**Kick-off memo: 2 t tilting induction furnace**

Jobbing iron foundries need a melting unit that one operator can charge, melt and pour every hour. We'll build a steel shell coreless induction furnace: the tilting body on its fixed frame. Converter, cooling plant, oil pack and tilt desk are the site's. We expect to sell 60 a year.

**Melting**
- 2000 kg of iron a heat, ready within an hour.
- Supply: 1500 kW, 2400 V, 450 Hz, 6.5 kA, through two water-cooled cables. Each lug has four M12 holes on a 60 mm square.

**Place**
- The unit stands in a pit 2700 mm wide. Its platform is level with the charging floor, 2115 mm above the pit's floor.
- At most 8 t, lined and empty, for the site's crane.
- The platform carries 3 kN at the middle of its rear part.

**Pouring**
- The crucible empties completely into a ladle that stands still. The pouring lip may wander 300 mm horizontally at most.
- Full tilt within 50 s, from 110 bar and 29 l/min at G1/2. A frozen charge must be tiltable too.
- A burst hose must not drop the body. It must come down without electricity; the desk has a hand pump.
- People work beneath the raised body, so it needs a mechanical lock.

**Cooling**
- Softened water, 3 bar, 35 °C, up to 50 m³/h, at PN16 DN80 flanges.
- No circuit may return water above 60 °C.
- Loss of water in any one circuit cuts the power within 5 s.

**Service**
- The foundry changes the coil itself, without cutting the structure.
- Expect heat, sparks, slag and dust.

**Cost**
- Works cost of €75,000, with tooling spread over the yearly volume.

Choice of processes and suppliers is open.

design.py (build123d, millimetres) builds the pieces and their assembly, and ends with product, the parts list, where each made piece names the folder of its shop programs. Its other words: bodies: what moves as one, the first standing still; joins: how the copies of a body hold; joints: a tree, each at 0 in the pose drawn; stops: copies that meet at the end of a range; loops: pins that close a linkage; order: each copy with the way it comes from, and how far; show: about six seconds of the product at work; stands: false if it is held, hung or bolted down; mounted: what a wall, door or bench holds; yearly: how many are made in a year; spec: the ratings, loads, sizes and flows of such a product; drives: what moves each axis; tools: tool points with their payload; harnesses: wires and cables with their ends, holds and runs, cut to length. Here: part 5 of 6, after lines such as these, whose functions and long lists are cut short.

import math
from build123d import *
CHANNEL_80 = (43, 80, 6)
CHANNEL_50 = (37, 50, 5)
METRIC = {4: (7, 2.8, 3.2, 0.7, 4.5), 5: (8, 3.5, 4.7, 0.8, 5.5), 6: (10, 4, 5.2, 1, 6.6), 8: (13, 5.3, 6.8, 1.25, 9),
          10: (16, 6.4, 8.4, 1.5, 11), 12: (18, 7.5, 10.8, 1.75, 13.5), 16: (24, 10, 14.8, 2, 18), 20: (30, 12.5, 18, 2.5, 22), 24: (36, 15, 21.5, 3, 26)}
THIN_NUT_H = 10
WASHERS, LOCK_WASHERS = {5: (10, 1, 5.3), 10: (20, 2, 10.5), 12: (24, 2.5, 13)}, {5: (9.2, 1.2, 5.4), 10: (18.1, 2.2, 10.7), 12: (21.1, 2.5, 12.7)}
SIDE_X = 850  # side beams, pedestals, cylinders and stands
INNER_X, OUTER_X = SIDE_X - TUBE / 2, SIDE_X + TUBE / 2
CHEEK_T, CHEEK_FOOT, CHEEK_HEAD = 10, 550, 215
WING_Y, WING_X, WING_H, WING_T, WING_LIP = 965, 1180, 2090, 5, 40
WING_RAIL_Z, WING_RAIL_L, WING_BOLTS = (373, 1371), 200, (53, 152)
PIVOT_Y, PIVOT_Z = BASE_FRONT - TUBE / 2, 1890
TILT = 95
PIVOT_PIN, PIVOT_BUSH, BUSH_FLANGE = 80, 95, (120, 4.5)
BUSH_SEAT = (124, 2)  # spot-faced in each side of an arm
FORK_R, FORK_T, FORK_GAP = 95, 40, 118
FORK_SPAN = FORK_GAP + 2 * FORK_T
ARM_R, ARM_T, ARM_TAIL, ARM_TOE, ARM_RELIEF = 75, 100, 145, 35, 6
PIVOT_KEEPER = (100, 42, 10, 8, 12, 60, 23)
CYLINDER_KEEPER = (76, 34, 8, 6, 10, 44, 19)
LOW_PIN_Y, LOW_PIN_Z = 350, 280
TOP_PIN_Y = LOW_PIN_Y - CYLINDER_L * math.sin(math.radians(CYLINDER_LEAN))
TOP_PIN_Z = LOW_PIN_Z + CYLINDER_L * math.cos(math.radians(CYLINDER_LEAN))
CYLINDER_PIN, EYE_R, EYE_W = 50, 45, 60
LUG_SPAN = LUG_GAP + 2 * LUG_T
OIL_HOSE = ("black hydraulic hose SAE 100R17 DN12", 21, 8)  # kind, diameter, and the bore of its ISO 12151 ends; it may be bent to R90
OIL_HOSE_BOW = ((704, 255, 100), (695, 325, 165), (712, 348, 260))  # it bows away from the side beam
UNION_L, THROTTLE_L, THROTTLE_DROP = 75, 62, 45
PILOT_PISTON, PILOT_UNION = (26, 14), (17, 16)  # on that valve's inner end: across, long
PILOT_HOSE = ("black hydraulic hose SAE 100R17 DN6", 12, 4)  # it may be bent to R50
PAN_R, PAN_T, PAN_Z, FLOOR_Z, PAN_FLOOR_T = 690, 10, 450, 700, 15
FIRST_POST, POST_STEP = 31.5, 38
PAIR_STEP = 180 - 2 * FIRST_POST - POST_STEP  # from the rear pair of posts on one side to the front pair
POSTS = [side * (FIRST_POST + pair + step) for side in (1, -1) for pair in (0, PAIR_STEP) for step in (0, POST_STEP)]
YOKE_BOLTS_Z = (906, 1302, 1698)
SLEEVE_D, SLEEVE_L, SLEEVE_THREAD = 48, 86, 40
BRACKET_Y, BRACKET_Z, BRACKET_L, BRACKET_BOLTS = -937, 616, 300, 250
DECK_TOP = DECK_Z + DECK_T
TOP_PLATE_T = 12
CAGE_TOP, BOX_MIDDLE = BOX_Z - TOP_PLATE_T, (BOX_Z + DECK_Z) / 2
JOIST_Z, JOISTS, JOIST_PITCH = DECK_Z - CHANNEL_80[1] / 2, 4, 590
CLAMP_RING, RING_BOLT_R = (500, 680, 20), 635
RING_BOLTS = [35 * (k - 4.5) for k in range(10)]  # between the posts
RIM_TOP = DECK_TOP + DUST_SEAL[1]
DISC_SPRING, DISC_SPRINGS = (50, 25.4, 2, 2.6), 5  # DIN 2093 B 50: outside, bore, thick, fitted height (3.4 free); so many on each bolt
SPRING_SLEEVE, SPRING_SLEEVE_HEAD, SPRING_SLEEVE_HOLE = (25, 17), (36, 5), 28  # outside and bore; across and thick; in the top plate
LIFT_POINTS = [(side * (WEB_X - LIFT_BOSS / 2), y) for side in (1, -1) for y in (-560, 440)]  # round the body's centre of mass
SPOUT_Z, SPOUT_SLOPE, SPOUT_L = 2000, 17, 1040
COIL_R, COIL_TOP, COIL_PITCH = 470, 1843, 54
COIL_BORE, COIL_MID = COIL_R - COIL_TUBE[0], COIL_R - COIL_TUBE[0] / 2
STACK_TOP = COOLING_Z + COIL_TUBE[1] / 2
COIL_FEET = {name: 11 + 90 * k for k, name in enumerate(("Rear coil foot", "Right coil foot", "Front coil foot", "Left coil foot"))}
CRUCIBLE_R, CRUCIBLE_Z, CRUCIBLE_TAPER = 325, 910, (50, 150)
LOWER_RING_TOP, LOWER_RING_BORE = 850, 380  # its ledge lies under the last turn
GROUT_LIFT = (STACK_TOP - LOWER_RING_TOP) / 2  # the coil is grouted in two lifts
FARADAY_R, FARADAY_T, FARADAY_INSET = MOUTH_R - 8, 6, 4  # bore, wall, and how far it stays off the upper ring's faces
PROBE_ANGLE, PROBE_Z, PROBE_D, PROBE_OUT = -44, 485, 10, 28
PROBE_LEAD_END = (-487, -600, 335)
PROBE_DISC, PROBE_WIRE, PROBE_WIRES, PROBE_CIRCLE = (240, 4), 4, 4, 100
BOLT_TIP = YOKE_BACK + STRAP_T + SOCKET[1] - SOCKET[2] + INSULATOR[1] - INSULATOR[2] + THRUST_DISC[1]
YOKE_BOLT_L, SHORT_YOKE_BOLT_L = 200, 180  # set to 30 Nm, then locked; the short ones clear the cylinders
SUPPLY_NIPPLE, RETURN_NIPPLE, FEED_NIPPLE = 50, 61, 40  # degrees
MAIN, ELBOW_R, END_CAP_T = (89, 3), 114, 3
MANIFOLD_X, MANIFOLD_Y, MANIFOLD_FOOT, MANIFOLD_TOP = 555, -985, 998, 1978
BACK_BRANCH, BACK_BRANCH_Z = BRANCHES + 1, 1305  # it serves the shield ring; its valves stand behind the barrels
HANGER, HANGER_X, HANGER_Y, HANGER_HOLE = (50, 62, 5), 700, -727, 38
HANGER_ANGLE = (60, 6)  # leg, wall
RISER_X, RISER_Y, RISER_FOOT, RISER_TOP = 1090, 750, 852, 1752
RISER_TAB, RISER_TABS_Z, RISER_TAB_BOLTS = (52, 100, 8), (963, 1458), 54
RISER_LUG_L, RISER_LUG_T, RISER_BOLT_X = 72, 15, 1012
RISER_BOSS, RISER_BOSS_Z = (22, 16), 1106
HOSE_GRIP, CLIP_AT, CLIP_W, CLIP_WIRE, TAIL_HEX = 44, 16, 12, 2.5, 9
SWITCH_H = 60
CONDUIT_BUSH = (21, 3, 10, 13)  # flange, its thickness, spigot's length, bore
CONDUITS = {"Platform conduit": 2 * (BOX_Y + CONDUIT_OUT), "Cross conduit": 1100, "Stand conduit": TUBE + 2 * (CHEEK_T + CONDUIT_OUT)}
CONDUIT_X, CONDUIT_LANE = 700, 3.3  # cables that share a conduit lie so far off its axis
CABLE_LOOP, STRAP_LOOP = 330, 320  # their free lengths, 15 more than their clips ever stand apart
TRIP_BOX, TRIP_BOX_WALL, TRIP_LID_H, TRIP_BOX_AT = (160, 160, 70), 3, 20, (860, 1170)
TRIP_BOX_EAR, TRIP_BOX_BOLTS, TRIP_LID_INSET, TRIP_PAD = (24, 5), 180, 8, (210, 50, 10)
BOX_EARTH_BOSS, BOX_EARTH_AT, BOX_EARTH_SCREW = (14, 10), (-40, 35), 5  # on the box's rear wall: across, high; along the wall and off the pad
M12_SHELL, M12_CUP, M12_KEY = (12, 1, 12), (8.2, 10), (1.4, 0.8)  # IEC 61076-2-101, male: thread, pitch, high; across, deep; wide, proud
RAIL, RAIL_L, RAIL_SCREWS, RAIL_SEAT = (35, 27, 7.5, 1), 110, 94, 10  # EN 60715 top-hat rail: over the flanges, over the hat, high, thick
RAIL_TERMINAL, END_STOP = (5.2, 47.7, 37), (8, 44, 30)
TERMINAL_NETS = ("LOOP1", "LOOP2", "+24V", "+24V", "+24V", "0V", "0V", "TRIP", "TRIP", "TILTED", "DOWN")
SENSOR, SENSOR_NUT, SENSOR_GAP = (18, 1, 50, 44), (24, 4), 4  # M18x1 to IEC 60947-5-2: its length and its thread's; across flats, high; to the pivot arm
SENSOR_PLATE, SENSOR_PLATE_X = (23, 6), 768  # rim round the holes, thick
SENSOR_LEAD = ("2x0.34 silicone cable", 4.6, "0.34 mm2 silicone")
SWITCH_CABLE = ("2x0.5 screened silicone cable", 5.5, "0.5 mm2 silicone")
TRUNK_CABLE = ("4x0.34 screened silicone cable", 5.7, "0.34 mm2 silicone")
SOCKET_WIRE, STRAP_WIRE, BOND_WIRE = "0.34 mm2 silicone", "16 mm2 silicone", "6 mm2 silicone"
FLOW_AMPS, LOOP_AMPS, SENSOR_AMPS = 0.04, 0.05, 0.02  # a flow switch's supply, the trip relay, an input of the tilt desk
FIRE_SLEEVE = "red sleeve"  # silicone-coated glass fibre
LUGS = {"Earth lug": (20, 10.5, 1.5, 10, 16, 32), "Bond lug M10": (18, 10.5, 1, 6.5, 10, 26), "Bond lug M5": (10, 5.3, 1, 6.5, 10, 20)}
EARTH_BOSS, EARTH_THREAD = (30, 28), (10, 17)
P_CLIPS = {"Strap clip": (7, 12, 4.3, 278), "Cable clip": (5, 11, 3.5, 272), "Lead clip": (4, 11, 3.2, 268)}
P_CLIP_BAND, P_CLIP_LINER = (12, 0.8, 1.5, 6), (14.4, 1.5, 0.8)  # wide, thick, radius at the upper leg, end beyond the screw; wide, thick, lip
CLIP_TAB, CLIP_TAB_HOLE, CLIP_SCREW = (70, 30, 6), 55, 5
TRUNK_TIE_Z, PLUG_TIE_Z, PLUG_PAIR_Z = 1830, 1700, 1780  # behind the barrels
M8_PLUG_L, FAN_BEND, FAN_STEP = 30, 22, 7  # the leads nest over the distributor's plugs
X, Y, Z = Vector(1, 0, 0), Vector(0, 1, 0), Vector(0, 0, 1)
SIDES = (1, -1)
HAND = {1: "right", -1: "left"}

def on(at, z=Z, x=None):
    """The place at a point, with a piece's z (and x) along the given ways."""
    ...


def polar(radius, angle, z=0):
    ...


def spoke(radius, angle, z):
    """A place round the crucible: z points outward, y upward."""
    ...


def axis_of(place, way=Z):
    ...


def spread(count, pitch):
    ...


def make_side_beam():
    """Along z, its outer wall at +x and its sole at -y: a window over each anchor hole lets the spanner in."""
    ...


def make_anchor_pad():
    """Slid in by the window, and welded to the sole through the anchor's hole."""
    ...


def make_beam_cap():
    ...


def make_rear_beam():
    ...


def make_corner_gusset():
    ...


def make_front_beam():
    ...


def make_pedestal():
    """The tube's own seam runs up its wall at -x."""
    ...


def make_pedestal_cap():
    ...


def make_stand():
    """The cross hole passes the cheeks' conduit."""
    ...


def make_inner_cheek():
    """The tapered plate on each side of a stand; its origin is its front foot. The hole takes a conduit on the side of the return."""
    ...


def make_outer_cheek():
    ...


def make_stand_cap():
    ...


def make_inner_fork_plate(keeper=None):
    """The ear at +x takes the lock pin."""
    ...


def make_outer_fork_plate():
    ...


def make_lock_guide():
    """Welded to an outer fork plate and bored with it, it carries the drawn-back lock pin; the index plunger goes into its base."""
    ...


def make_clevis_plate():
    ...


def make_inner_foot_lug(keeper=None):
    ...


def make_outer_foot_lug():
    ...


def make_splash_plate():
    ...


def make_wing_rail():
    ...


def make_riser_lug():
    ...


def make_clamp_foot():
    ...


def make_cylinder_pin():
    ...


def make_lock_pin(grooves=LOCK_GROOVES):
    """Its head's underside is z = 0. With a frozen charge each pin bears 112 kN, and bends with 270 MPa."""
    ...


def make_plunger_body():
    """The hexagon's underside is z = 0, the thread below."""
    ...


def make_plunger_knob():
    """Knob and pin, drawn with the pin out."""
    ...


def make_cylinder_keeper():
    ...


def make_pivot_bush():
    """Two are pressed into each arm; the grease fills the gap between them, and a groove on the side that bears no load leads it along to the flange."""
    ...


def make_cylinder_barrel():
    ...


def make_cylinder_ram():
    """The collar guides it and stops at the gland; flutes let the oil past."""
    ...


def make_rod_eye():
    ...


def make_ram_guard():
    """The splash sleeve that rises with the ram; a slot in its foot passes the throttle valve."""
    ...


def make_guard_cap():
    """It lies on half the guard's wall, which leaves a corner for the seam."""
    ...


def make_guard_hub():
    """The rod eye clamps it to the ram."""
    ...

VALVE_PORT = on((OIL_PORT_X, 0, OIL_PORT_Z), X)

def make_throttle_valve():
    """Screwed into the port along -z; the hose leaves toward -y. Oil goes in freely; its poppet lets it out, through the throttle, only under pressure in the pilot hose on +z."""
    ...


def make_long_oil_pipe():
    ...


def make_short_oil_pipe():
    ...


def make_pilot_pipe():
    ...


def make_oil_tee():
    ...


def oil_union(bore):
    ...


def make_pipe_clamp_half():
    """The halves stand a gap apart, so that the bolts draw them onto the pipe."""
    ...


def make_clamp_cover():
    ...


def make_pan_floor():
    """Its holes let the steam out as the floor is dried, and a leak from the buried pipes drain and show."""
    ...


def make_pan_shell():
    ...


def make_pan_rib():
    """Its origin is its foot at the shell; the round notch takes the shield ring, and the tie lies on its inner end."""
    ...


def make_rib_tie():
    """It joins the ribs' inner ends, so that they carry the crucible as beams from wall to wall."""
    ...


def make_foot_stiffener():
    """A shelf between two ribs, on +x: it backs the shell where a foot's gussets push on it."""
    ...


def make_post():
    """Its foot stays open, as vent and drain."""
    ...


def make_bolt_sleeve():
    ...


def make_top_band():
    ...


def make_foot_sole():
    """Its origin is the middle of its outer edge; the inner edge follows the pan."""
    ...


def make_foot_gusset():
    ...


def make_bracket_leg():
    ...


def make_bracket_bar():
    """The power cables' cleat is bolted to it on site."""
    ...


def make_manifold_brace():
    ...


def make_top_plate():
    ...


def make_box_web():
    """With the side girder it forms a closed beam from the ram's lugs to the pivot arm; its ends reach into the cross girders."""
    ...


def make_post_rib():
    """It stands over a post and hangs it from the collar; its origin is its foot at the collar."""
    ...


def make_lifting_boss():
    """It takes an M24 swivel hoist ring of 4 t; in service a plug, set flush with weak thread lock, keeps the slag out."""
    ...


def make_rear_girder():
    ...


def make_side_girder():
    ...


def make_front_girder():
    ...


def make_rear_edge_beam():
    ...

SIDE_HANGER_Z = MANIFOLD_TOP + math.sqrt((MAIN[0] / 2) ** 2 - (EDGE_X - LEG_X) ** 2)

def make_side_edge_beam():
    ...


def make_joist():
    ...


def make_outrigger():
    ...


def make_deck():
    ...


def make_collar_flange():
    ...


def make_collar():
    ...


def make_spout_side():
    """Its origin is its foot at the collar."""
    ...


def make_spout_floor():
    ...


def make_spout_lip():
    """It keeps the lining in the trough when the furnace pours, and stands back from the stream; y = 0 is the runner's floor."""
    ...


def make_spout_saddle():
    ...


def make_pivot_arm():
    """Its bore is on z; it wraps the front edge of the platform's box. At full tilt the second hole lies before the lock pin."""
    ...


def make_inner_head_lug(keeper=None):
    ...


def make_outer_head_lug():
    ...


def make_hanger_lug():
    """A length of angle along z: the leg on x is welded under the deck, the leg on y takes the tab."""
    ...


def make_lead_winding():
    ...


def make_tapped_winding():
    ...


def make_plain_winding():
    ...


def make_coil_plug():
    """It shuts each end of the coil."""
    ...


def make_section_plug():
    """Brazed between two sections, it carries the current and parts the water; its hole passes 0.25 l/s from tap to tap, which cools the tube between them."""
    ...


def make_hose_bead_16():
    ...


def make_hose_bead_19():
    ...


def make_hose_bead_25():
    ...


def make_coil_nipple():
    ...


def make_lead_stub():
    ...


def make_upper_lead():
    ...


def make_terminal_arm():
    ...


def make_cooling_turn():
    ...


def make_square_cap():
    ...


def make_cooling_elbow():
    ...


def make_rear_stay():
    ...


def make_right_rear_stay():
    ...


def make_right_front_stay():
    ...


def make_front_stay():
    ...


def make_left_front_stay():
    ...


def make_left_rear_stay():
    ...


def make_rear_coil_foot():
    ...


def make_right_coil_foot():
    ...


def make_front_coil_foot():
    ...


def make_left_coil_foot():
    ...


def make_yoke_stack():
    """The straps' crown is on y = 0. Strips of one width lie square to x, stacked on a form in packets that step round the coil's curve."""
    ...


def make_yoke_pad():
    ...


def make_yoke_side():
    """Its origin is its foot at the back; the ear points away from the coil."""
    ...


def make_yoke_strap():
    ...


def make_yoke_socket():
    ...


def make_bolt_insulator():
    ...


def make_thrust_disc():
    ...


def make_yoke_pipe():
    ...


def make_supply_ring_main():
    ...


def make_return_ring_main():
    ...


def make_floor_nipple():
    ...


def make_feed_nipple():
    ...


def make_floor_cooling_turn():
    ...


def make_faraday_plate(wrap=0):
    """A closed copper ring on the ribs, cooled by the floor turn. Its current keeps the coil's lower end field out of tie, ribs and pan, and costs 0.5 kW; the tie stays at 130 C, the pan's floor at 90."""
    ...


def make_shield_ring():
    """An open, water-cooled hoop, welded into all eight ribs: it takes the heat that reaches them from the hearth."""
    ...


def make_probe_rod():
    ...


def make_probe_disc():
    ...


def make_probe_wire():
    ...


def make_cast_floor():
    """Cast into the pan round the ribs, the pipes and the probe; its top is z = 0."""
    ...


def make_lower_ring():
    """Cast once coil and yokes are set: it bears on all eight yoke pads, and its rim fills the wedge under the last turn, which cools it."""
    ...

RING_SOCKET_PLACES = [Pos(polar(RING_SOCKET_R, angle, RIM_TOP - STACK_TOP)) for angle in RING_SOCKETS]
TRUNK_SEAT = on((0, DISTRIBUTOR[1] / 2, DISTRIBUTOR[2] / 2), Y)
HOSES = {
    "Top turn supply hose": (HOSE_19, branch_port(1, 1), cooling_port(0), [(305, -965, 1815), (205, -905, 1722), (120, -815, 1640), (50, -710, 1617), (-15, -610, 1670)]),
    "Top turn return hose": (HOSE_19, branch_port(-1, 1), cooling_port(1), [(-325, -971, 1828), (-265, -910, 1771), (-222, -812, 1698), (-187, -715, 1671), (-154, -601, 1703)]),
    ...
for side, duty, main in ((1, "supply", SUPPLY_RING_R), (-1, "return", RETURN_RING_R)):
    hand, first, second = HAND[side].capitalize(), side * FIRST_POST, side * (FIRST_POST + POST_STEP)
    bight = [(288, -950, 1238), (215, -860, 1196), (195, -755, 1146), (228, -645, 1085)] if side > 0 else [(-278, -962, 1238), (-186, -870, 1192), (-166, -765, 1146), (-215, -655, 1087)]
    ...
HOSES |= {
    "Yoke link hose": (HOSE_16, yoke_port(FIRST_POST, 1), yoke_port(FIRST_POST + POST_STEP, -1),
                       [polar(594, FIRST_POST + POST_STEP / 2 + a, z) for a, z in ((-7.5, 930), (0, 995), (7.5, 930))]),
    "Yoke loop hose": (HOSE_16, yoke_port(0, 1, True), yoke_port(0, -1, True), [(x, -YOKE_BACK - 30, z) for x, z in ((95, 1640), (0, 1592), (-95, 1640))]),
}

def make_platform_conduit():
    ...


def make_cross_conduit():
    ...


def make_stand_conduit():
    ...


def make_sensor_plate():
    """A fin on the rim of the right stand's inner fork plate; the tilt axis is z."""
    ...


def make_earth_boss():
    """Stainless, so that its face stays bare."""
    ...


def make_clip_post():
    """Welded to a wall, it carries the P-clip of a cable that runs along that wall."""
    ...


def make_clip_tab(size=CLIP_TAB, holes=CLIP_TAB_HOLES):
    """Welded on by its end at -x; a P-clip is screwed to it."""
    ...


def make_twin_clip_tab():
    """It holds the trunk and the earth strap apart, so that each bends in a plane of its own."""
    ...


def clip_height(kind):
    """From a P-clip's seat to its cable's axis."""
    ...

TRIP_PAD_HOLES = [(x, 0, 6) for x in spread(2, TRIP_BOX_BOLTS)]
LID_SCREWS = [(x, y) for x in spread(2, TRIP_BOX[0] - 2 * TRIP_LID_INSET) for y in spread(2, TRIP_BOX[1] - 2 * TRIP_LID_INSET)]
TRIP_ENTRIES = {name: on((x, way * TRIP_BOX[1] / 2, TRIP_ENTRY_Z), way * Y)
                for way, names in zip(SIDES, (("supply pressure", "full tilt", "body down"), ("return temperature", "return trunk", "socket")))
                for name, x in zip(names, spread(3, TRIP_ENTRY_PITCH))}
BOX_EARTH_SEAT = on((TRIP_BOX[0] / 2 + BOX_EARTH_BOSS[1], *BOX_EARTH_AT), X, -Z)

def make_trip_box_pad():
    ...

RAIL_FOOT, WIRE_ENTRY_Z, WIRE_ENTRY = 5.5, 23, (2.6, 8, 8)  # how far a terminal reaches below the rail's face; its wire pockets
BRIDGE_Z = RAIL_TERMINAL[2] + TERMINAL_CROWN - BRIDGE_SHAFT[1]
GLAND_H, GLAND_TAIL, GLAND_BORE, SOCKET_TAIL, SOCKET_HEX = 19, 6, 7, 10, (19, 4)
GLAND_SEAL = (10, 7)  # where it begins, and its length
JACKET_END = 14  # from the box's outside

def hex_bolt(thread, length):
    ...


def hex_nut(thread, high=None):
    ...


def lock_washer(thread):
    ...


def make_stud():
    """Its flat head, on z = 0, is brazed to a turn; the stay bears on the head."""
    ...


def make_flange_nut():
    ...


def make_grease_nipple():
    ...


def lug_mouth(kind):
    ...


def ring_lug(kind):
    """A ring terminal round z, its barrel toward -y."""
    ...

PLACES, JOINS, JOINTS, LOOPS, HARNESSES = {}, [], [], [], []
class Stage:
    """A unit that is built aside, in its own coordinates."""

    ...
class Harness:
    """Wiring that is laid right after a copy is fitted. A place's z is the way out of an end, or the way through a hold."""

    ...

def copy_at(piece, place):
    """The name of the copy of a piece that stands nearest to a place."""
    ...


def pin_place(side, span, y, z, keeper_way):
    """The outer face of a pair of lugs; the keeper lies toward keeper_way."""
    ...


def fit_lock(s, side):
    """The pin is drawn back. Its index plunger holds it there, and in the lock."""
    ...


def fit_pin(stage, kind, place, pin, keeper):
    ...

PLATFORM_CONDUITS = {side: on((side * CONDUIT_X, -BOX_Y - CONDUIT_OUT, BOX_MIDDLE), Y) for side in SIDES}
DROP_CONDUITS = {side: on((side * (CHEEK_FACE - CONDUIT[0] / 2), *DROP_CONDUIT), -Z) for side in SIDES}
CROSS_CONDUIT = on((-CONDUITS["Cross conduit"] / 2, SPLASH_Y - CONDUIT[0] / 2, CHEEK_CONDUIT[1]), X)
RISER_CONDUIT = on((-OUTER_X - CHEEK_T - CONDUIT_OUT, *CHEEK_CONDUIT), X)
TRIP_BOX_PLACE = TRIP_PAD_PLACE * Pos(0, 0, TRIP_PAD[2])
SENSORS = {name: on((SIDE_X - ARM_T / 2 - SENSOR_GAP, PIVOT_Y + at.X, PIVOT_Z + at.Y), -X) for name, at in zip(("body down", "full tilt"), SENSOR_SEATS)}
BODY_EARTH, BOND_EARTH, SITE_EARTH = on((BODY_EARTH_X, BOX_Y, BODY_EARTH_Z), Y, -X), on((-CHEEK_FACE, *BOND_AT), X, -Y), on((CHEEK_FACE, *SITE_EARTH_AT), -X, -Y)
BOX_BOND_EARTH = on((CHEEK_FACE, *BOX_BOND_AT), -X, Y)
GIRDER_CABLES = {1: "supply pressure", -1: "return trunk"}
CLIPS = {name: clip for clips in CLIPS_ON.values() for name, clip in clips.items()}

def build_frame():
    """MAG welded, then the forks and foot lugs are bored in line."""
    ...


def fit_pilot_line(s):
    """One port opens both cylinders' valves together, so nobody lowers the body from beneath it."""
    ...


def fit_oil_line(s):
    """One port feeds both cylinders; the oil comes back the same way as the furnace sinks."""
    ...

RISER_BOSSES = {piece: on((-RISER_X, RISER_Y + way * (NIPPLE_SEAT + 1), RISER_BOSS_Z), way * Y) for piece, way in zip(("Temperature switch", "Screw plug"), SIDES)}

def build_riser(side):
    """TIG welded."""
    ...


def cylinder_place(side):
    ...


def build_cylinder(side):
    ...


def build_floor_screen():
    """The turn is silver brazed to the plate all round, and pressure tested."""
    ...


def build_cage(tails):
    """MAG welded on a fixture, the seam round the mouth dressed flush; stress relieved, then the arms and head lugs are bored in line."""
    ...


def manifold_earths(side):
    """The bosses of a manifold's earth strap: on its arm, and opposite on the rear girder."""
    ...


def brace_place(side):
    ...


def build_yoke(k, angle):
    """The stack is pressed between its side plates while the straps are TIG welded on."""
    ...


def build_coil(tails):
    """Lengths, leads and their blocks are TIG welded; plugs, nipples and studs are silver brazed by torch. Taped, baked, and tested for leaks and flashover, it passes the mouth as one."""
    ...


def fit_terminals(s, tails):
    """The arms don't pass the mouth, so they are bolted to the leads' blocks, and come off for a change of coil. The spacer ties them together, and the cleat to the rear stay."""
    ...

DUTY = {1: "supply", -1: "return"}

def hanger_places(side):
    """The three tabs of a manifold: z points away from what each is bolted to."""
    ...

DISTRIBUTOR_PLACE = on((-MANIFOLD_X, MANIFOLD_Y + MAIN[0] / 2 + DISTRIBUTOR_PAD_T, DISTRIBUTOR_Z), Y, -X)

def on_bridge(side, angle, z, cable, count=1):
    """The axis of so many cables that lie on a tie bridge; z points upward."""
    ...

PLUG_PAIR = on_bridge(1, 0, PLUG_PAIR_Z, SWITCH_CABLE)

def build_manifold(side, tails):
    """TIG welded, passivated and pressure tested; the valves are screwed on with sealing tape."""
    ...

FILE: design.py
def fit_hose(s, name, tails, turn=0):
    size, *ports, _ = HOSES[name]
    hose = s.fit(name, Rot(0, 0, turn) * Pos(ports[0].position), "threaded", clamp=tails)
    s.steps.append({"put": [s.copy(f"Hose clip {size[1]}", Rot(0, 0, turn) * port * Pos(0, 0, CLIP_AT), clamp=hose) for port in ports], "along": hose})


def build_upper_ring():
    s = Stage("upper ring", "furnace", Pos(0, 0, STACK_TOP))
    s.step(inserts := [s.copy("Faraday ring", Pos(0, 0, FARADAY_INSET)), *[s.copy("Ring socket", place) for place in RING_SOCKET_PLACES]], None)
    s.fit("Upper ring", Pos(), "poured", overmould=inserts)
    return s


def fit_hold_down(s):
    """The ring stands clear of the deck and presses the upper ring onto the coil. Its springs hang under the top plate, inside the band, away from scrap and slag.
    Each nut is drawn up until its stack is 13 high, which gives 3.9 kN a bolt and 39 in all, with the upper ring as much as 6 high or low."""
    s.fit("Dust seal", Pos(0, 0, DECK_TOP), 400, glue="Deck-1")
    s.fit("Hold down ring", Pos(0, 0, RIM_TOP), 400)
    s.step([s.copy("Ring bolt", Pos(polar(RING_BOLT_R, angle, RIM_TOP + CLAMP_RING[2]))) for angle in RING_BOLTS], Z * 600)
    high = DISC_SPRING[3]
    for n, angle in enumerate(RING_BOLTS, 1):
        pack, way = Stage(f"spring pack {n}", "furnace", on(polar(RING_BOLT_R, angle, CAGE_TOP), -Z)), [-Z * 400, polar(1000, angle)]
        pack.fit("Spring sleeve", Pos(0, 0, -TOP_PLATE_T))
        for k in reversed(range(DISC_SPRINGS)):
            pack.fit("Disc spring", Pos(0, 0, (k + k % 2) * high) * Rot(180 * k, 0, 0), -Z * 60)
        s.take(pack, way)
        s.fit("Spring nut", pack.place * Pos(0, 0, DISC_SPRINGS * high + SPRING_SLEEVE_HEAD[1]), way)

def build_body():
    s, tails, pipes = Stage("furnace body", "furnace"), {}, {}
    s.take(build_cage(tails), None)
    for arm, side in enumerate(SIDES, 1):
        for way in SIDES:  # the pins bear on the front of the bores all through the tilt, so the grooves go to the rear
            s.fit("Pivot bush", on((side * SIDE_X + way * (ARM_T / 2 - BUSH_SEAT[1]), PIVOT_Y, PIVOT_Z), way * X, -Y), 100, press=f"Pivot arm-{arm}")
    fit_probe_lead(s)
    s.take(build_floor_screen(), Z * 1800)
    spider = s.fit("Probe disc", Pos(0, 0, FLOOR_Z), 1800, weld="Probe rod-1")
    for k in range(PROBE_WIRES):
        s.fit("Probe wire", Pos(polar(PROBE_CIRCLE, 360 * k / PROBE_WIRES, FLOOR_Z)), 1800, weld=spider)
    floor = s.fit("Cast floor", Pos(0, 0, FLOOR_Z), "poured", glue=["Pan floor-1", "Probe rod-1", "Faraday plate-1"])
    for k, angle in enumerate(POSTS, 1):
        yoke, pipes[angle] = build_yoke(k, angle)
        s.take(yoke, [polar(-120, angle), Z * 1800])
    for name, angle in COIL_FEET.items():
        s.fit(name, on(polar(COIL_MID, angle, FLOOR_Z), Z, polar(1, angle + 90)), 1800, glue=floor)
    coil, windings = build_coil(tails)
    s.take(coil, Z * 1800)
    for angle in POSTS:
        if abs(angle) == FIRST_POST + PAIR_STEP:  # their locknuts go inside the post, which leaves the short bolts 12 mm of take-up
            piece, long, nut, way = "Short yoke bolt", SHORT_YOKE_BOLT_L, PAN_R - THIN_NUT_H, [polar(-5, angle), polar(120, angle - math.copysign(90, angle)), polar(400, angle)]
        else:
            piece, long, nut, way = "Yoke bolt", YOKE_BOLT_L, PAN_R + SLEEVE_L, polar(300, angle)
        s.step([s.copy("Yoke locknut", spoke(nut, angle, z)) for z in YOKE_BOLTS_Z], way)
        s.step([s.copy(piece, spoke(BOLT_TIP + long, angle, z)) for z in YOKE_BOLTS_Z], polar(300, angle))
    lower = s.fit("Lower ring", Pos(0, 0, FLOOR_Z), "poured", glue=[floor, windings[-1]])
    fit_terminals(s, tails)
    s.fit("Turn grout", Pos(0, 0, COIL_TOP - COIL_PITCH / 2), "poured", glue=windings)
    s.fit("Top grout", Pos(0, 0, COIL_TOP), "poured", glue=[windings[0], "Cooling turn-1"])
    grout = s.fit("Coil grout", Pos(0, 0, LOWER_RING_TOP), "poured", glue=[lower, "Turn grout-1"])
    s.fit("Coil grout", Pos(0, 0, LOWER_RING_TOP + GROUT_LIFT), "poured", glue=[grout, "Turn grout-1"])
    s.take(build_upper_ring(), Z * 600)
    fit_hold_down(s)
    s.step([s.copy("Lifting plug", Pos(x, y, DECK_TOP)) for x, y in LIFT_POINTS], Z * 400)
    for x in spread(2, BRACKET_BOLTS):
        s.bolt(on((x, BRACKET_Y, BRACKET_Z), -Y), CHANNEL_80[2], -X * x, -Z * 400, kind="Painted bolt M12")

    for side in SIDES:
        s.take(build_manifold(side, tails), [side * X * 20 - Y * 10, axis_of(brace_place(side)) * 110, -Z * 1700])
        holes = (JOIST_Z - MANIFOLD_TOP - MAIN[0] / 2, JOIST_Z - SIDE_HANGER_Z, HANGER_HOLE)
        for place, hole, under, aside in zip(hanger_places(side), holes, (HANGER_ANGLE[1], CHANNEL_80[2], CHANNEL_50[2]), (None, None, (Y / 2 - side * X) * 90)):
            s.fit("Washer M12", place * Pos(0, hole, HANGER[2]), [axis_of(place) * 90, -Z * 1800])
            s.bolt(place * Pos(0, hole, HANGER[2] + WASHERS[12][1]), HANGER[2] + WASHERS[12][1] + under, -Z * 1800, nut_aside=aside)
        lay_earth_strap(f"{DUTY[side].capitalize()} manifold strap", [fit_earth_bolt(s, boss, off=60, away=-Z * 1800) for boss in manifold_earths(side)]).run("a", 210, "b")

    branch = lambda side, row: tails[DUTY[side], row]
    for angle in POSTS:
        fit_hose(s, "Yoke loop hose", list(pipes[angle].values()), angle)
    for k, side in enumerate(SIDES, 1):
        for pair in (0, PAIR_STEP):
            first, second = (side * (FIRST_POST + pair + step) for step in (0, POST_STEP))
            fit_hose(s, "Yoke link hose", [pipes[first][side], pipes[second][-side]], min(first, second) - FIRST_POST)
            fit_hose(s, f"{HAND[side].capitalize()} yoke outlet hose", [tails[side * (RETURN_NIPPLE + pair)], pipes[second][side]], side * pair)
            fit_hose(s, f"{HAND[side].capitalize()} yoke inlet hose", [tails[side * (SUPPLY_NIPPLE + pair)], pipes[first][-side]], side * pair)
        fit_hose(s, f"Shield ring {DUTY[side]} hose", [branch(side, BACK_BRANCH), "Shield ring-1"])
        fit_hose(s, f"Ring main {DUTY[side]} hose", [branch(side, 6), tails[side * FEED_NIPPLE]])
        fit_hose(s, f"Floor turn {DUTY[side]} hose", [branch(side, 8), "Floor cooling turn-1"])
        fit_hose(s, f"Top turn {DUTY[side]} hose", [branch(side, 1), f"Cooling elbow-{k}"])
    for section, supply, feed, back, drain in (("First", 4, tails[1], 2, tails[-1, 0]), ("Second", 2, tails[1, 0], 3, tails[-1, 1]),
                                               ("Third", 3, tails[1, 1], 5, tails[-1, 2]), ("Fourth", 5, tails[1, 2], 4, tails[-1])):
        fit_hose(s, f"{section} section supply hose", [branch(1, supply), feed])
        fit_hose(s, f"{section} section return hose", [branch(-1, back), drain])
    return s, grout


def lay_oil_hoses(side, after, oil_end, pilot_end):
    """Their swivel nuts are tightened once the cylinder is pinned, so that they lie without twist. Each bows enough for the barrel's swing."""
    valve = cylinder_place(side) * VALVE_PORT
    outlet, pilot = valve * on((0, -THROTTLE_DROP, THROTTLE_L - 16), -Y), valve * Pos(0, 0, THROTTLE_L + PILOT_PISTON[1] + PILOT_UNION[1])
    for duty, (kind, d, _), (union, start), end, way in (("oil", OIL_HOSE, oil_end, outlet, [400, *[Vector(side * x, y, z) for x, y, z in OIL_HOSE_BOW]]),
                                                      ("pilot", PILOT_HOSE, pilot_end, pilot, [505])):
        h = Harness(f"{HAND[side].capitalize()} {duty} hose", after)
        h.run(h.end("pipe", "fitting", start, on=union), *way, h.end("valve", "fitting", end, on=copy_at("Throttle valve", valve)))
        h.cables.append({"kind": kind, "d": d, "from": "pipe", "to": "valve"})


def fit_bushes(s, body, name, place):
    """One in each end of a conduit, before anything is drawn in."""
    for mouth in (place * Rot(180, 0, 0), place * Pos(0, 0, CONDUITS[name])):
        bush = s.fit("Conduit bush", mouth, 30, body=body, press=copy_at(name, place))
    return bush


def through(name, place, lane=Vector()):
    """A cable's way through a conduit; lane: the side of the bore that it keeps to."""
    long = CONDUITS[name] + 2 * CONDUIT_BUSH[1]
    steps = math.ceil(long / 100)
    return [(place * Pos(0, 0, long * k / steps - CONDUIT_BUSH[1])).position + lane * CONDUIT_LANE for k in range(steps + 1)]


TERMINAL_ROW = TRIP_BOX_PLACE * Pos(0, 0, RAIL_SEAT + RAIL[2] - RAIL_FOOT)
TERMINALS_X = spread(len(TERMINAL_NETS), RAIL_TERMINAL[0])
DROP_LANES = {name: Y.rotate(Axis.Z, 120 * k) for k, name in enumerate(("supply pressure", "full tilt", "body down"))}


def wire_to_terminals(h, start, entry, size, cores):
    """cores: pin, colour, amps, terminal's number and free length. Each ends in a ferrule, in the clamp that faces its entry."""
    way = axis_of(TRIP_ENTRIES[entry])
    for pin, colour, amps, number, length in cores:
        clamp = TERMINAL_ROW * on(Vector(TERMINALS_X[number - 1], 0, WIRE_ENTRY_Z) + way * RAIL_TERMINAL[1] / 2, way)
        h.run(start, length, h.end(f"X{number}", "ferrule", clamp, on=f"Rail terminal-{number}"))
        h.wires.append([TERMINAL_NETS[number - 1], f"{start}.{pin}", f"X{number}.1", f"{size} {colour}", amps])


def enter_box(h, start, entry, cable, cores):
    """The cable from an end into the trip box. Its gland grips it, and earths a screen at this end only, so that the coil's field drives no current along it."""
    place = TRIP_BOX_PLACE * TRIP_ENTRIES[entry]
    grip = GLAND_SEAL[0] + GLAND_SEAL[1] / 2
    gland = h.hold("gland", place * on((0, 0, grip), -Z), by=copy_at("Cable gland" if entry in SENSORS else "Screen gland", place))
    h.run(gland, grip + JACKET_END, h.end("cores", "strip", place * on((0, 0, -JACKET_END), -Z)))
    h.cable(cable, start, "cores", [(TERMINAL_NETS[number - 1], pin, pin, colour, amps) for pin, colour, amps, number, _ in cores])
    wire_to_terminals(h, "cores", entry, cable[2], cores)
    return gland


def build_trip_box():
    """Built and wired to its socket on the bench; the lid stays off until the cables are in."""
    s = Stage("trip box", "frame", TRIP_BOX_PLACE)
    s.fit("Trip box", Pos())
    row = Stage("terminal row", "frame", TERMINAL_ROW)
    rail = row.fit("Terminal rail", Pos(0, 0, RAIL_FOOT - RAIL[2]))
    terminals = [row.fit("Rail terminal", Pos(x, 0, 0), X * RAIL_L) for x in TERMINALS_X]
    for side in SIDES:
        row.fit("End stop", Pos(side * (len(terminals) * RAIL_TERMINAL[0] + END_STOP[0]) / 2, 0, 0), side * X * RAIL_L, clamp=rail)
    for net in ("+24V", "0V", "TRIP"):
        first, poles = TERMINAL_NETS.index(net), TERMINAL_NETS.count(net)
        row.fit(f"Terminal bridge {poles}", Pos(TERMINALS_X[first] + (poles - 1) * RAIL_TERMINAL[0] / 2, 0, BRIDGE_Z), 30, press=terminals[first:first + poles])
    s.take(row, Z * 100)
    s.step([s.copy("Rail screw", Pos(x, 0, RAIL_SEAT + RAIL[3])) for x in spread(2, RAIL_SCREWS)], Z * 100)
    for name, entry in TRIP_ENTRIES.items():
        s.fit("Trip socket" if name == "socket" else "Cable gland" if name in SENSORS else "Screen gland", entry, 60)
    s.fit("Socket cap", TRIP_ENTRIES["socket"] * Pos(0, 0, SOCKET_HEX[1] + M12_SHELL[2]), 60)
    h, flow = Harness("Trip socket wires", "Trip socket-1"), BACK_BRANCH * FLOW_AMPS
    h.end("socket", "lead", s.place * TRIP_ENTRIES["socket"] * on((0, 0, -SOCKET_TAIL), -Z), on="Trip socket-1", row=-Y)
    wire_to_terminals(h, "socket", "socket", SOCKET_WIRE, [(1, "brown", flow + LOOP_AMPS + 2 * SENSOR_AMPS, 5, 75), (3, "blue", flow, 7, 65), (4, "black", LOOP_AMPS, 9, 55),
                                                           (5, "grey", SENSOR_AMPS, 10, 55), (2, "white", SENSOR_AMPS, 11, 55)])
    return s


def fit_earth_screw(s, place, lug, way, thread=EARTH_THREAD[0], screw="Earth bolt"):
    """Lug, washer, lock washer and screw on a bare face; gives the strap's end there."""
    drawn = lug and s.fit(lug, place, way)
    s.fit(f"Washer M{thread}", seat := place * Pos(0, 0, LUGS[lug][2] if lug else 0), way)
    s.fit(f"Lock washer M{thread}", seat := seat * Pos(0, 0, WASHERS[thread][1]), way)
    bolt = s.fit(screw, seat * Pos(0, 0, LOCK_WASHERS[thread][1]), way)
    return lug and {"by": f"ring M{thread}", "place": place * lug_mouth(lug), "on": bolt, "drawn": drawn}


def fit_earth_bolt(s, boss, lug="Earth lug", off=300, away=Z * 1600):
    return fit_earth_screw(s, boss * Pos(0, 0, EARTH_BOSS[1]), lug, [axis_of(boss) * off, away])


def lay_earth_strap(name, ends, size=STRAP_WIRE):
    h = Harness(name, ends[-1]["on"])
    for mark, end in zip("ab", ends):
        h.end(mark, **end)
    h.wires.append(["PE", "a.1", "b.1", f"{size} green-yellow"])
    return h


def fit_probe_lead(s):
    """It hangs from the stud on the pan; the site's earth cable is bolted to its free lug."""
    stud, free_end, mouth = spoke(PAN_R, PROBE_ANGLE, PROBE_Z), on(PROBE_LEAD_END, X, -Y), lug_mouth("Earth lug")
    s.fit("Earth nut", stud, 60)
    first = s.fit("Earth lug", tag := stud * Pos(0, 0, METRIC[10][2]), 60)
    s.fit("Earth nut", tag * Pos(0, 0, LUGS["Earth lug"][2]), 60)
    last = s.fit("Earth lug", free_end, -Z * 200)
    h = Harness("Probe lead", last)
    h.run(h.end("stud", "ring M10", tag * mouth, on="Probe rod-1", drawn=first), 145, h.end("site", "open", free_end * mouth, drawn=last, body="furnace"))
    h.wires.append(["PROBE", "stud.1", "site.1", f"{STRAP_WIRE} brown"])


def over_splash_plate(place, off):
    """The way out of the corner between a stand and the hung body."""
    return [axis_of(place) * off, Z * (PIVOT_Z - place.position.Z), Y * 700]


def fit_clip(s, h, name, cornered=False):
    """Closes a P-clip round a harness and screws it down; gives the hold."""
    kind, *_, seat = CLIPS[name]
    body, clip = "furnace" if name.endswith(("rear", "front")) else "frame", seat * Pos(-P_CLIPS[kind][1], 0, 0)
    way = over_splash_plate(seat, 150 if name.endswith("drop") else 25) if cornered else axis_of(seat) * 25
    s.step(parts := [s.copy(f"{kind} {part}", clip, body) for part in ("band", "liner")], way)
    s.fit("Washer M5", seat := seat * Pos(0, 0, 2 * P_CLIP_BAND[1] + 0.2), way, body=body)
    s.fit("Lock washer M5", seat := seat * Pos(0, 0, WASHERS[CLIP_SCREW][1]), way, body=body)
    screw = s.fit("Clip screw", seat * Pos(0, 0, LOCK_WASHERS[CLIP_SCREW][1]), way, body=body)
    return h.hold(name.split()[-1], clip * on((0, 0, clip_height(kind)), Y), by=parts[1], after=screw)


def fit_frame_wiring(s):
    """Box, bond and sensors go on the right stand, and are wired, before the body is hung."""
    way = [-X * 200, Z * 1100]
    s.take(build_trip_box(), way)
    s.step([s.copy("Box screw", TRIP_BOX_PLACE * Pos(x, y, TRIP_BOX_EAR[1])) for x, y, _ in TRIP_PAD_HOLES], way)
    fit_earth_bolt(s, SITE_EARTH, lug=None)
    ends = [fit_earth_screw(s, TRIP_BOX_PLACE * BOX_EARTH_SEAT, "Bond lug M5", [-Y * 60, *way], BOX_EARTH_SCREW, "Clip screw"), fit_earth_bolt(s, BOX_BOND_EARTH, "Bond lug M10")]
    lay_earth_strap("Trip box bond", ends, BOND_WIRE).run("a", 140, "b")
    for place in (RISER_CONDUIT, *DROP_CONDUITS.values()):
        fit_bushes(s, "frame", "Stand conduit", place)
    fit_bushes(s, "frame", "Cross conduit", CROSS_CONDUIT)
    for name, clips, drop, cores in (("body down", {"stand": 150}, 505, [(1, "brown", SENSOR_AMPS, 5, 70), (2, "blue", SENSOR_AMPS, 11, 50)]),
                                     ("full tilt", {"fork": 142, "stand": 150}, 480, [(1, "brown", SENSOR_AMPS, 4, 50), (2, "blue", SENSOR_AMPS, 10, 55)])):
        face = SENSORS[name]
        unit, back = Stage(f"{name} sensor", "frame", face), face.position.X - SENSOR_PLATE_X
        sensor = unit.fit("Tilt sensor", Pos())
        unit.fit("Sensor nut", Pos(0, 0, back), 40)
        s.take(unit, [-X * 100, Z * 400])
        h = Harness(f"{name.capitalize()} lead", s.fit("Sensor nut", face * on((0, 0, back - SENSOR_PLATE[1]), -Z), [X * 40, Z * 400]))
        via = [h.end("sensor", "lead", face * Pos(0, 0, SENSOR[2]), on=sensor)]
        for clip, length in clips.items():
            via += [length, fit_clip(s, h, f"{name} {clip}")]
        h.run(*via, drop, *through("Stand conduit", DROP_CONDUITS[1], DROP_LANES[name]), enter_box(h, "sensor", name, SENSOR_LEAD, cores))


def across_platform(s, h, side, cable):
    """From a manifold's top tie through the platform's conduit, and in a sleeved loop round the tilt axis to the stand. The loop bends in one plane, and doesn't twist."""
    name, tie = GIRDER_CABLES[side], on_bridge(side, 0, TRUNK_TIE_Z, cable)
    h.run(h.hold("tie", tie, tie=copy_at("Tie bridge", tie)), 255, fit_clip(s, h, f"{name} rear"),
          1640, *through("Platform conduit", PLATFORM_CONDUITS[side]), fit_clip(s, h, f"{name} front"))
    h.run("front", CABLE_LOOP, fit_clip(s, h, f"{name} stand", cornered=True), cover=FIRE_SLEEVE)


def fit_wiring(s):
    """Each cable has a moulded plug at its switch or manifold, and is drawn toward the box by its cut end, so that no plug has to pass a conduit or a gland."""
    h = Harness("Return temperature cable", s.last())
    h.end("plug", "M12 4", RISER_BOSSES["Temperature switch"] * Pos(0, 0, RISER_BOSS[1] + SWITCH_H), on="Temperature switch-1", row=X, exit=-Z)
    h.run("plug", 135, fit_clip(s, h, "return temperature riser"), 1870, *through("Stand conduit", RISER_CONDUIT), *through("Cross conduit", CROSS_CONDUIT, -Z),
          enter_box(h, "plug", "return temperature", SWITCH_CABLE, [(1, "brown", LOOP_AMPS, 3, 50), (2, "white", LOOP_AMPS, 1, 50)]))

    h = Harness("Supply pressure cable", fit_bushes(s, "furnace", "Platform conduit", PLATFORM_CONDUITS[1]))
    h.run(h.end("plug", "M8 4", PLUG_PAIR, row=X, body="furnace", mates="Supply switch lead.plug"), TRUNK_TIE_Z - M8_PLUG_L - PLUG_PAIR_Z, "tie")
    across_platform(s, h, 1, SWITCH_CABLE)
    h.run("stand", 485, *through("Stand conduit", DROP_CONDUITS[1], DROP_LANES["supply pressure"]),
          enter_box(h, "plug", "supply pressure", SWITCH_CABLE, [(2, "white", LOOP_AMPS, 1, 50), (4, "black", LOOP_AMPS, 2, 50)]))

    h, flow = Harness("Return trunk", fit_bushes(s, "furnace", "Platform conduit", PLATFORM_CONDUITS[-1])), BACK_BRANCH * FLOW_AMPS
    h.run(h.end("plug", "M12 4", DISTRIBUTOR_PLACE * TRUNK_SEAT * Pos(0, 0, M12_SHELL[2]), on="Distributor-1", row=X), 140, "tie")
    across_platform(s, h, -1, TRUNK_CABLE)
    h.run("stand", 585, *through("Stand conduit", DROP_CONDUITS[-1]), fit_clip(s, h, "return trunk drop", cornered=True), 1675, *through("Cross conduit", CROSS_CONDUIT, Z),
          enter_box(h, "plug", "return trunk", TRUNK_CABLE, [(1, "brown", flow, 4, 50), (2, "white", LOOP_AMPS, 2, 55), (3, "blue", flow, 6, 50), (4, "black", LOOP_AMPS, 8, 50)]))

    frame_end = fit_earth_screw(s, BOND_EARTH * Pos(0, 0, EARTH_BOSS[1]), "Earth lug", over_splash_plate(BOND_EARTH, 200))
    s.body = "furnace"
    h = lay_earth_strap("Pivot earth strap", [frame_end, fit_earth_bolt(s, BODY_EARTH)])
    s.body = "frame"
    h.run("b", 73, fit_clip(s, h, "earth strap front"), STRAP_LOOP, fit_clip(s, h, "earth strap stand", cornered=True), 235, "a")

    lid, way = TRIP_BOX_PLACE * Pos(0, 0, TRIP_BOX[2] + TRIP_LID_H), over_splash_plate(TRIP_BOX_PLACE, 150)
    s.fit("Trip box lid", lid * Rot(180, 0, 0), way)
    s.step([s.copy("Lid screw", lid * Pos(x, y, 0)) for x, y in LID_SCREWS], way)


def build_furnace():
    s = Stage("furnace", "frame")
    JOINTS.append({"name": "tilt", "type": "hinge", "on": "frame", "moves": "furnace", "at": [0, PIVOT_Y, PIVOT_Z], "axis": [-1, 0, 0], "range": [0, TILT],
                   "holds_by": ["Cylinder barrel-1", "Cylinder ram-1"]})  # by the oil that the poppet in each cylinder's own valve shuts in
    s.take(build_frame(), None)
    oil_ends, pilot_ends = fit_oil_line(s), fit_pilot_line(s)
    fit_frame_wiring(s)
    for side in SIDES:
        s.take(build_cylinder(side), Z * 1800)
        fit_pin(s, "Cylinder", pin_place(side, LUG_SPAN, LOW_PIN_Y, LOW_PIN_Z, -Z), CYLINDER_PIN, CYLINDER_KEEPER)
        lay_oil_hoses(side, s.last(), oil_ends[side], pilot_ends[side])
    body, grout = build_body()
    s.take(body, [Z * 40, -Y * 2400])
    for side in SIDES:
        for way in SIDES:
            s.fit("Pivot spacer", on((side * SIDE_X + way * FORK_GAP / 2, PIVOT_Y, PIVOT_Z), -way * X), Y * 600)
        fit_pin(s, "Pivot", pin_place(side, FORK_SPAN, PIVOT_Y, PIVOT_Z, -Z), PIVOT_PIN, PIVOT_KEEPER)
        fit_lock(s, side)
    s.body = "furnace"
    for side in SIDES:
        fit_pin(s, "Cylinder", pin_place(side, LUG_SPAN, TOP_PIN_Y, TOP_PIN_Z, Z), CYLINDER_PIN, CYLINDER_KEEPER)
    s.body = "frame"
    for side in SIDES:
        s.take(build_riser(side), side * X * 400)
        for z in RISER_TABS_Z:
            for step in spread(2, RISER_TAB_BOLTS):
                s.fit("Lock washer M10", place := on((side * RISER_BOLT_X, RISER_Y - RISER_TAB[2] / 2, z + step), -Y), 60)
                s.fit("Riser bolt", place * Pos(0, 0, LOCK_WASHERS[10][1]), 60)
        s.fit(f"{HAND[side].capitalize()} wing", Pos(side * (OUTER_X + CHEEK_T), WING_Y, 0), side * X * 400)
        for z in WING_RAIL_Z:
            for x in WING_BOLTS:
                s.bolt(on((side * (OUTER_X + CHEEK_T + x), WING_Y + WING_T, z), Y), WING_T + CHANNEL_80[2])
    fit_wiring(s)
    s.body = "furnace"  # lined on site
    s.fit("Foot slip", Pos(0, 0, FLOOR_Z), 1800, glue="Lower ring-1")
    s.fit("Ledge slip", Pos(0, 0, LOWER_RING_TOP), 1600, glue="Lower ring-1")
    s.fit("Slip layer", Pos(0, 0, LOWER_RING_TOP), 1600, glue=grout)
    bottom = s.fit("Crucible bottom", Pos(0, 0, FLOOR_Z), "poured", glue="Cast floor-1")
    wall = s.fit("Crucible wall", Pos(0, 0, CRUCIBLE_Z), "poured", glue=bottom)
    runner = s.fit("Spout lining", Pos(0, 0, SPOUT_Z), "poured", glue="Spout floor-1")
    s.fit("Crucible rim", Pos(0, 0, STACK_TOP), "poured", glue=[wall, runner])
    return s.steps


ORDER = build_furnace()


def copies(piece, shape):
    return [place * shape for place in PLACES[piece]]


if __name__ == "__main__":
    assembly = Compound(children=[
        *copies("Side beam", make_side_beam()),  # Side beam
        *copies("Anchor pad", make_anchor_pad()),  # Anchor pad
        *copies("Rear beam", make_rear_beam()),  # Rear beam
        *copies("Beam cap", make_beam_cap()),  # Beam cap
        *copies("Corner gusset", make_corner_gusset()),  # Corner gusset
        *copies("Pedestal", make_pedestal()),  # Pedestal
        *copies("Pedestal cap", make_pedestal_cap()),  # Pedestal cap
        *copies("Clevis plate", make_clevis_plate()),  # Clevis plate
        *copies("Inner foot lug", make_inner_foot_lug()),  # Inner foot lug
        *copies("Outer foot lug", make_outer_foot_lug()),  # Outer foot lug
        *copies("Stand", make_stand()),  # Stand
        *copies("Outer cheek", make_outer_cheek()),  # Outer cheek
        *copies("Inner cheek", make_inner_cheek()),  # Inner cheek
        *copies("Stand cap", make_stand_cap()),  # Stand cap
        *copies("Inner fork plate", make_inner_fork_plate()),  # Inner fork plate
        *copies("Outer fork plate", make_outer_fork_plate()),  # Outer fork plate
        *copies("Lock guide", make_lock_guide()),  # Lock guide
        *copies("Lock pin", make_lock_pin()),  # Lock pin
        *copies("Plunger body", make_plunger_body()),  # Plunger body
        *copies("Plunger knob", make_plunger_knob()),  # Plunger knob
        *copies("Wing rail", make_wing_rail()),  # Wing rail
        *copies("Riser lug", make_riser_lug()),  # Riser lug
        *copies("Front beam", make_front_beam()),  # Front beam
        *copies("Splash plate", make_splash_plate()),  # Splash plate
        *copies("Clamp foot", make_clamp_foot()),  # Clamp foot
        *copies("Stand conduit", make_stand_conduit()),  # Stand conduit
        *copies("Cross conduit", make_cross_conduit()),  # Cross conduit
        *copies("Earth boss", make_earth_boss()),  # Earth boss
        *copies("Trip box pad", make_trip_box_pad()),  # Trip box pad

        *copies("Sensor plate", make_sensor_plate()),  # Sensor plate
        *copies("Clip tab", make_clip_tab()),  # Clip tab
        *copies("Twin clip tab", make_twin_clip_tab()),  # Twin clip tab
        *copies("Clip post", make_clip_post()),  # Clip post
        *copies("Oil tee", make_oil_tee()),  # Oil tee
        *copies("Long oil pipe", make_long_oil_pipe()),  # Long oil pipe
        *copies("Oil union", oil_union(OIL_HOSE[2])),  # Oil union
        *copies("Pilot pipe", make_pilot_pipe()),  # Pilot pipe
        *copies("Pilot union", oil_union(PILOT_HOSE[2])),  # Pilot union
        *copies("Short oil pipe", make_short_oil_pipe()),  # Short oil pipe
        *copies("Pipe clamp half", make_pipe_clamp_half()),  # Pipe clamp half
        *copies("Clamp cover", make_clamp_cover()),  # Clamp cover
        *copies("Clamp bolt", hex_bolt(10, 70)),  # Clamp bolt
        *copies("Cylinder barrel", make_cylinder_barrel()),  # Cylinder barrel
        *copies("Cylinder ram", make_cylinder_ram()),  # Cylinder ram
        *copies("Throttle valve", make_throttle_valve()),  # Throttle valve
        *copies("Ram guard", make_ram_guard()),  # Ram guard
        *copies("Guard cap", make_guard_cap()),  # Guard cap
        *copies("Guard hub", make_guard_hub()),  # Guard hub
        *copies("Rod eye", make_rod_eye()),  # Rod eye
        *copies("Cylinder pin", make_cylinder_pin()),  # Cylinder pin
        *copies("Cylinder keeper", make_cylinder_keeper()),  # Cylinder keeper
        *copies("Lock washer M10", lock_washer(10)),  # Lock washer M10
        *copies("Bolt M10", hex_bolt(10, 25)),  # Bolt M10
        *copies("Grease nipple", make_grease_nipple()),  # Grease nipple
        *copies("Pan floor", make_pan_floor()),  # Pan floor
        *copies("Pan shell", make_pan_shell()),  # Pan shell
        *copies("Pan rib", make_pan_rib()),  # Pan rib
        *copies("Rib tie", make_rib_tie()),  # Rib tie
        *copies("Probe rod", make_probe_rod()),  # Probe rod
        *copies("Shield ring", make_shield_ring()),  # Shield ring
        *copies("Foot stiffener", make_foot_stiffener()),  # Foot stiffener
        *copies("Faraday plate", make_faraday_plate()),  # Faraday plate
        *copies("Floor cooling turn", make_floor_cooling_turn()),  # Floor cooling turn
        *copies("Supply ring main", make_supply_ring_main()),  # Supply ring main
        *copies("Square cap", make_square_cap()),  # Square cap
        *copies("Feed nipple", make_feed_nipple()),  # Feed nipple
        *copies("Floor nipple", make_floor_nipple()),  # Floor nipple
        *copies("Hose bead 16", make_hose_bead_16()),  # Hose bead 16
        *copies("Hose bead 19", make_hose_bead_19()),  # Hose bead 19
        *copies("Hose bead 25", make_hose_bead_25()),  # Hose bead 25
        *copies("Return ring main", make_return_ring_main()),  # Return ring main
        *copies("Post", make_post()),  # Post
        *copies("Bolt sleeve", make_bolt_sleeve()),  # Bolt sleeve
        *copies("Top band", make_top_band()),  # Top band
        *copies("Foot sole", make_foot_sole()),  # Foot sole
        *copies("Foot gusset", make_foot_gusset()),  # Foot gusset
        *copies("Bracket leg", make_bracket_leg()),  # Bracket leg
        *copies("Manifold brace", make_manifold_brace()),  # Manifold brace
        *copies("Bracket bar", make_bracket_bar()),  # Bracket bar
        *copies("Top plate", make_top_plate()),  # Top plate
        *copies("Collar", make_collar()),  # Collar
        *copies("Spout side", make_spout_side()),  # Spout side
        *copies("Spout saddle", make_spout_saddle()),  # Spout saddle
        *copies("Spout floor", make_spout_floor()),  # Spout floor
        *copies("Post rib", make_post_rib()),  # Post rib
        *copies("Spout lip", make_spout_lip()),  # Spout lip
        *copies("Box web", make_box_web()),  # Box web
        *copies("Lifting boss", make_lifting_boss()),  # Lifting boss
        *copies("Collar flange", make_collar_flange()),  # Collar flange
        *copies("Rear girder", make_rear_girder()),  # Rear girder
        *copies("Joist", make_joist()),  # Joist
        *copies("Rear edge beam", make_rear_edge_beam()),  # Rear edge beam
        *copies("Side girder", make_side_girder()),  # Side girder
        *copies("Front girder", make_front_girder()),  # Front girder
        *copies("Platform conduit", make_platform_conduit()),  # Platform conduit
        *copies("Pivot arm", make_pivot_arm()),  # Pivot arm
        *copies("Inner head lug", make_inner_head_lug()),  # Inner head lug
        *copies("Outer head lug", make_outer_head_lug()),  # Outer head lug
        *copies("Outrigger", make_outrigger()),  # Outrigger
        *copies("Side edge beam", make_side_edge_beam()),  # Side edge beam
        *copies("Deck", make_deck()),  # Deck
        *copies("Hanger lug", make_hanger_lug()),  # Hanger lug
        *copies("Pivot bush", make_pivot_bush()),  # Pivot bush
        *copies("Earth nut", hex_nut(10)),  # Earth nut
        *copies("Earth lug", ring_lug("Earth lug")),  # Earth lug
        *copies("Bond lug M10", ring_lug("Bond lug M10")),  # Bond lug M10
        *copies("Bond lug M5", ring_lug("Bond lug M5")),  # Bond lug M5
        *copies("Cast floor", make_cast_floor()),  # Cast floor
        *copies("Probe disc", make_probe_disc()),  # Probe disc
        *copies("Probe wire", make_probe_wire()),  # Probe wire
        *copies("Yoke stack", make_yoke_stack()),  # Yoke stack
        *copies("Yoke side", make_yoke_side()),  # Yoke side
        *copies("Yoke strap", make_yoke_strap()),  # Yoke strap
        *copies("Yoke socket", make_yoke_socket()),  # Yoke socket
        *copies("Bolt insulator", make_bolt_insulator()),  # Bolt insulator
        *copies("Thrust disc", make_thrust_disc()),  # Thrust disc
        *copies("Yoke pipe", make_yoke_pipe()),  # Yoke pipe
        *copies("Yoke pad", make_yoke_pad()),  # Yoke pad
        *copies("Lower ring", make_lower_ring()),  # Lower ring
        *copies("Rear coil foot", make_rear_coil_foot()),  # Rear coil foot
        *copies("Right coil foot", make_right_coil_foot()),  # Right coil foot
        *copies("Front coil foot", make_front_coil_foot()),  # Front coil foot
        *copies("Left coil foot", make_left_coil_foot()),  # Left coil foot
        *copies("Lead winding", make_lead_winding()),  # Lead winding
        *copies("Tapped winding", make_tapped_winding()),  # Tapped winding
        *copies("Coil plug", make_coil_plug()),  # Coil plug
        *copies("Section plug", make_section_plug()),  # Section plug
        *copies("Plain winding", make_plain_winding()),  # Plain winding
        *copies("Coil nipple", make_coil_nipple()),  # Coil nipple
        *copies("Coil stud", make_stud()),  # Coil stud
        *copies("Cooling turn", make_cooling_turn()),  # Cooling turn
        *copies("Cooling elbow", make_cooling_elbow()),  # Cooling elbow
        *copies("Rear stay", make_rear_stay()),  # Rear stay
        *copies("Stay nut", make_flange_nut()),  # Stay nut
        *copies("Right rear stay", make_right_rear_stay()),  # Right rear stay
        *copies("Right front stay", make_right_front_stay()),  # Right front stay
        *copies("Front stay", make_front_stay()),  # Front stay
        *copies("Left front stay", make_left_front_stay()),  # Left front stay
        *copies("Left rear stay", make_left_rear_stay()),  # Left rear stay
        *copies("Yoke locknut", hex_nut(20, THIN_NUT_H)),  # Yoke locknut
        *copies("Yoke bolt", hex_bolt(20, YOKE_BOLT_L)),  # Yoke bolt
        *copies("Short yoke bolt", hex_bolt(20, SHORT_YOKE_BOLT_L)),  # Short yoke bolt
        *copies("Upper lead", make_upper_lead()),  # Upper lead
        *copies("Lead stub", make_lead_stub()),  # Lead stub
        *copies("Terminal arm", make_terminal_arm()),  # Terminal arm
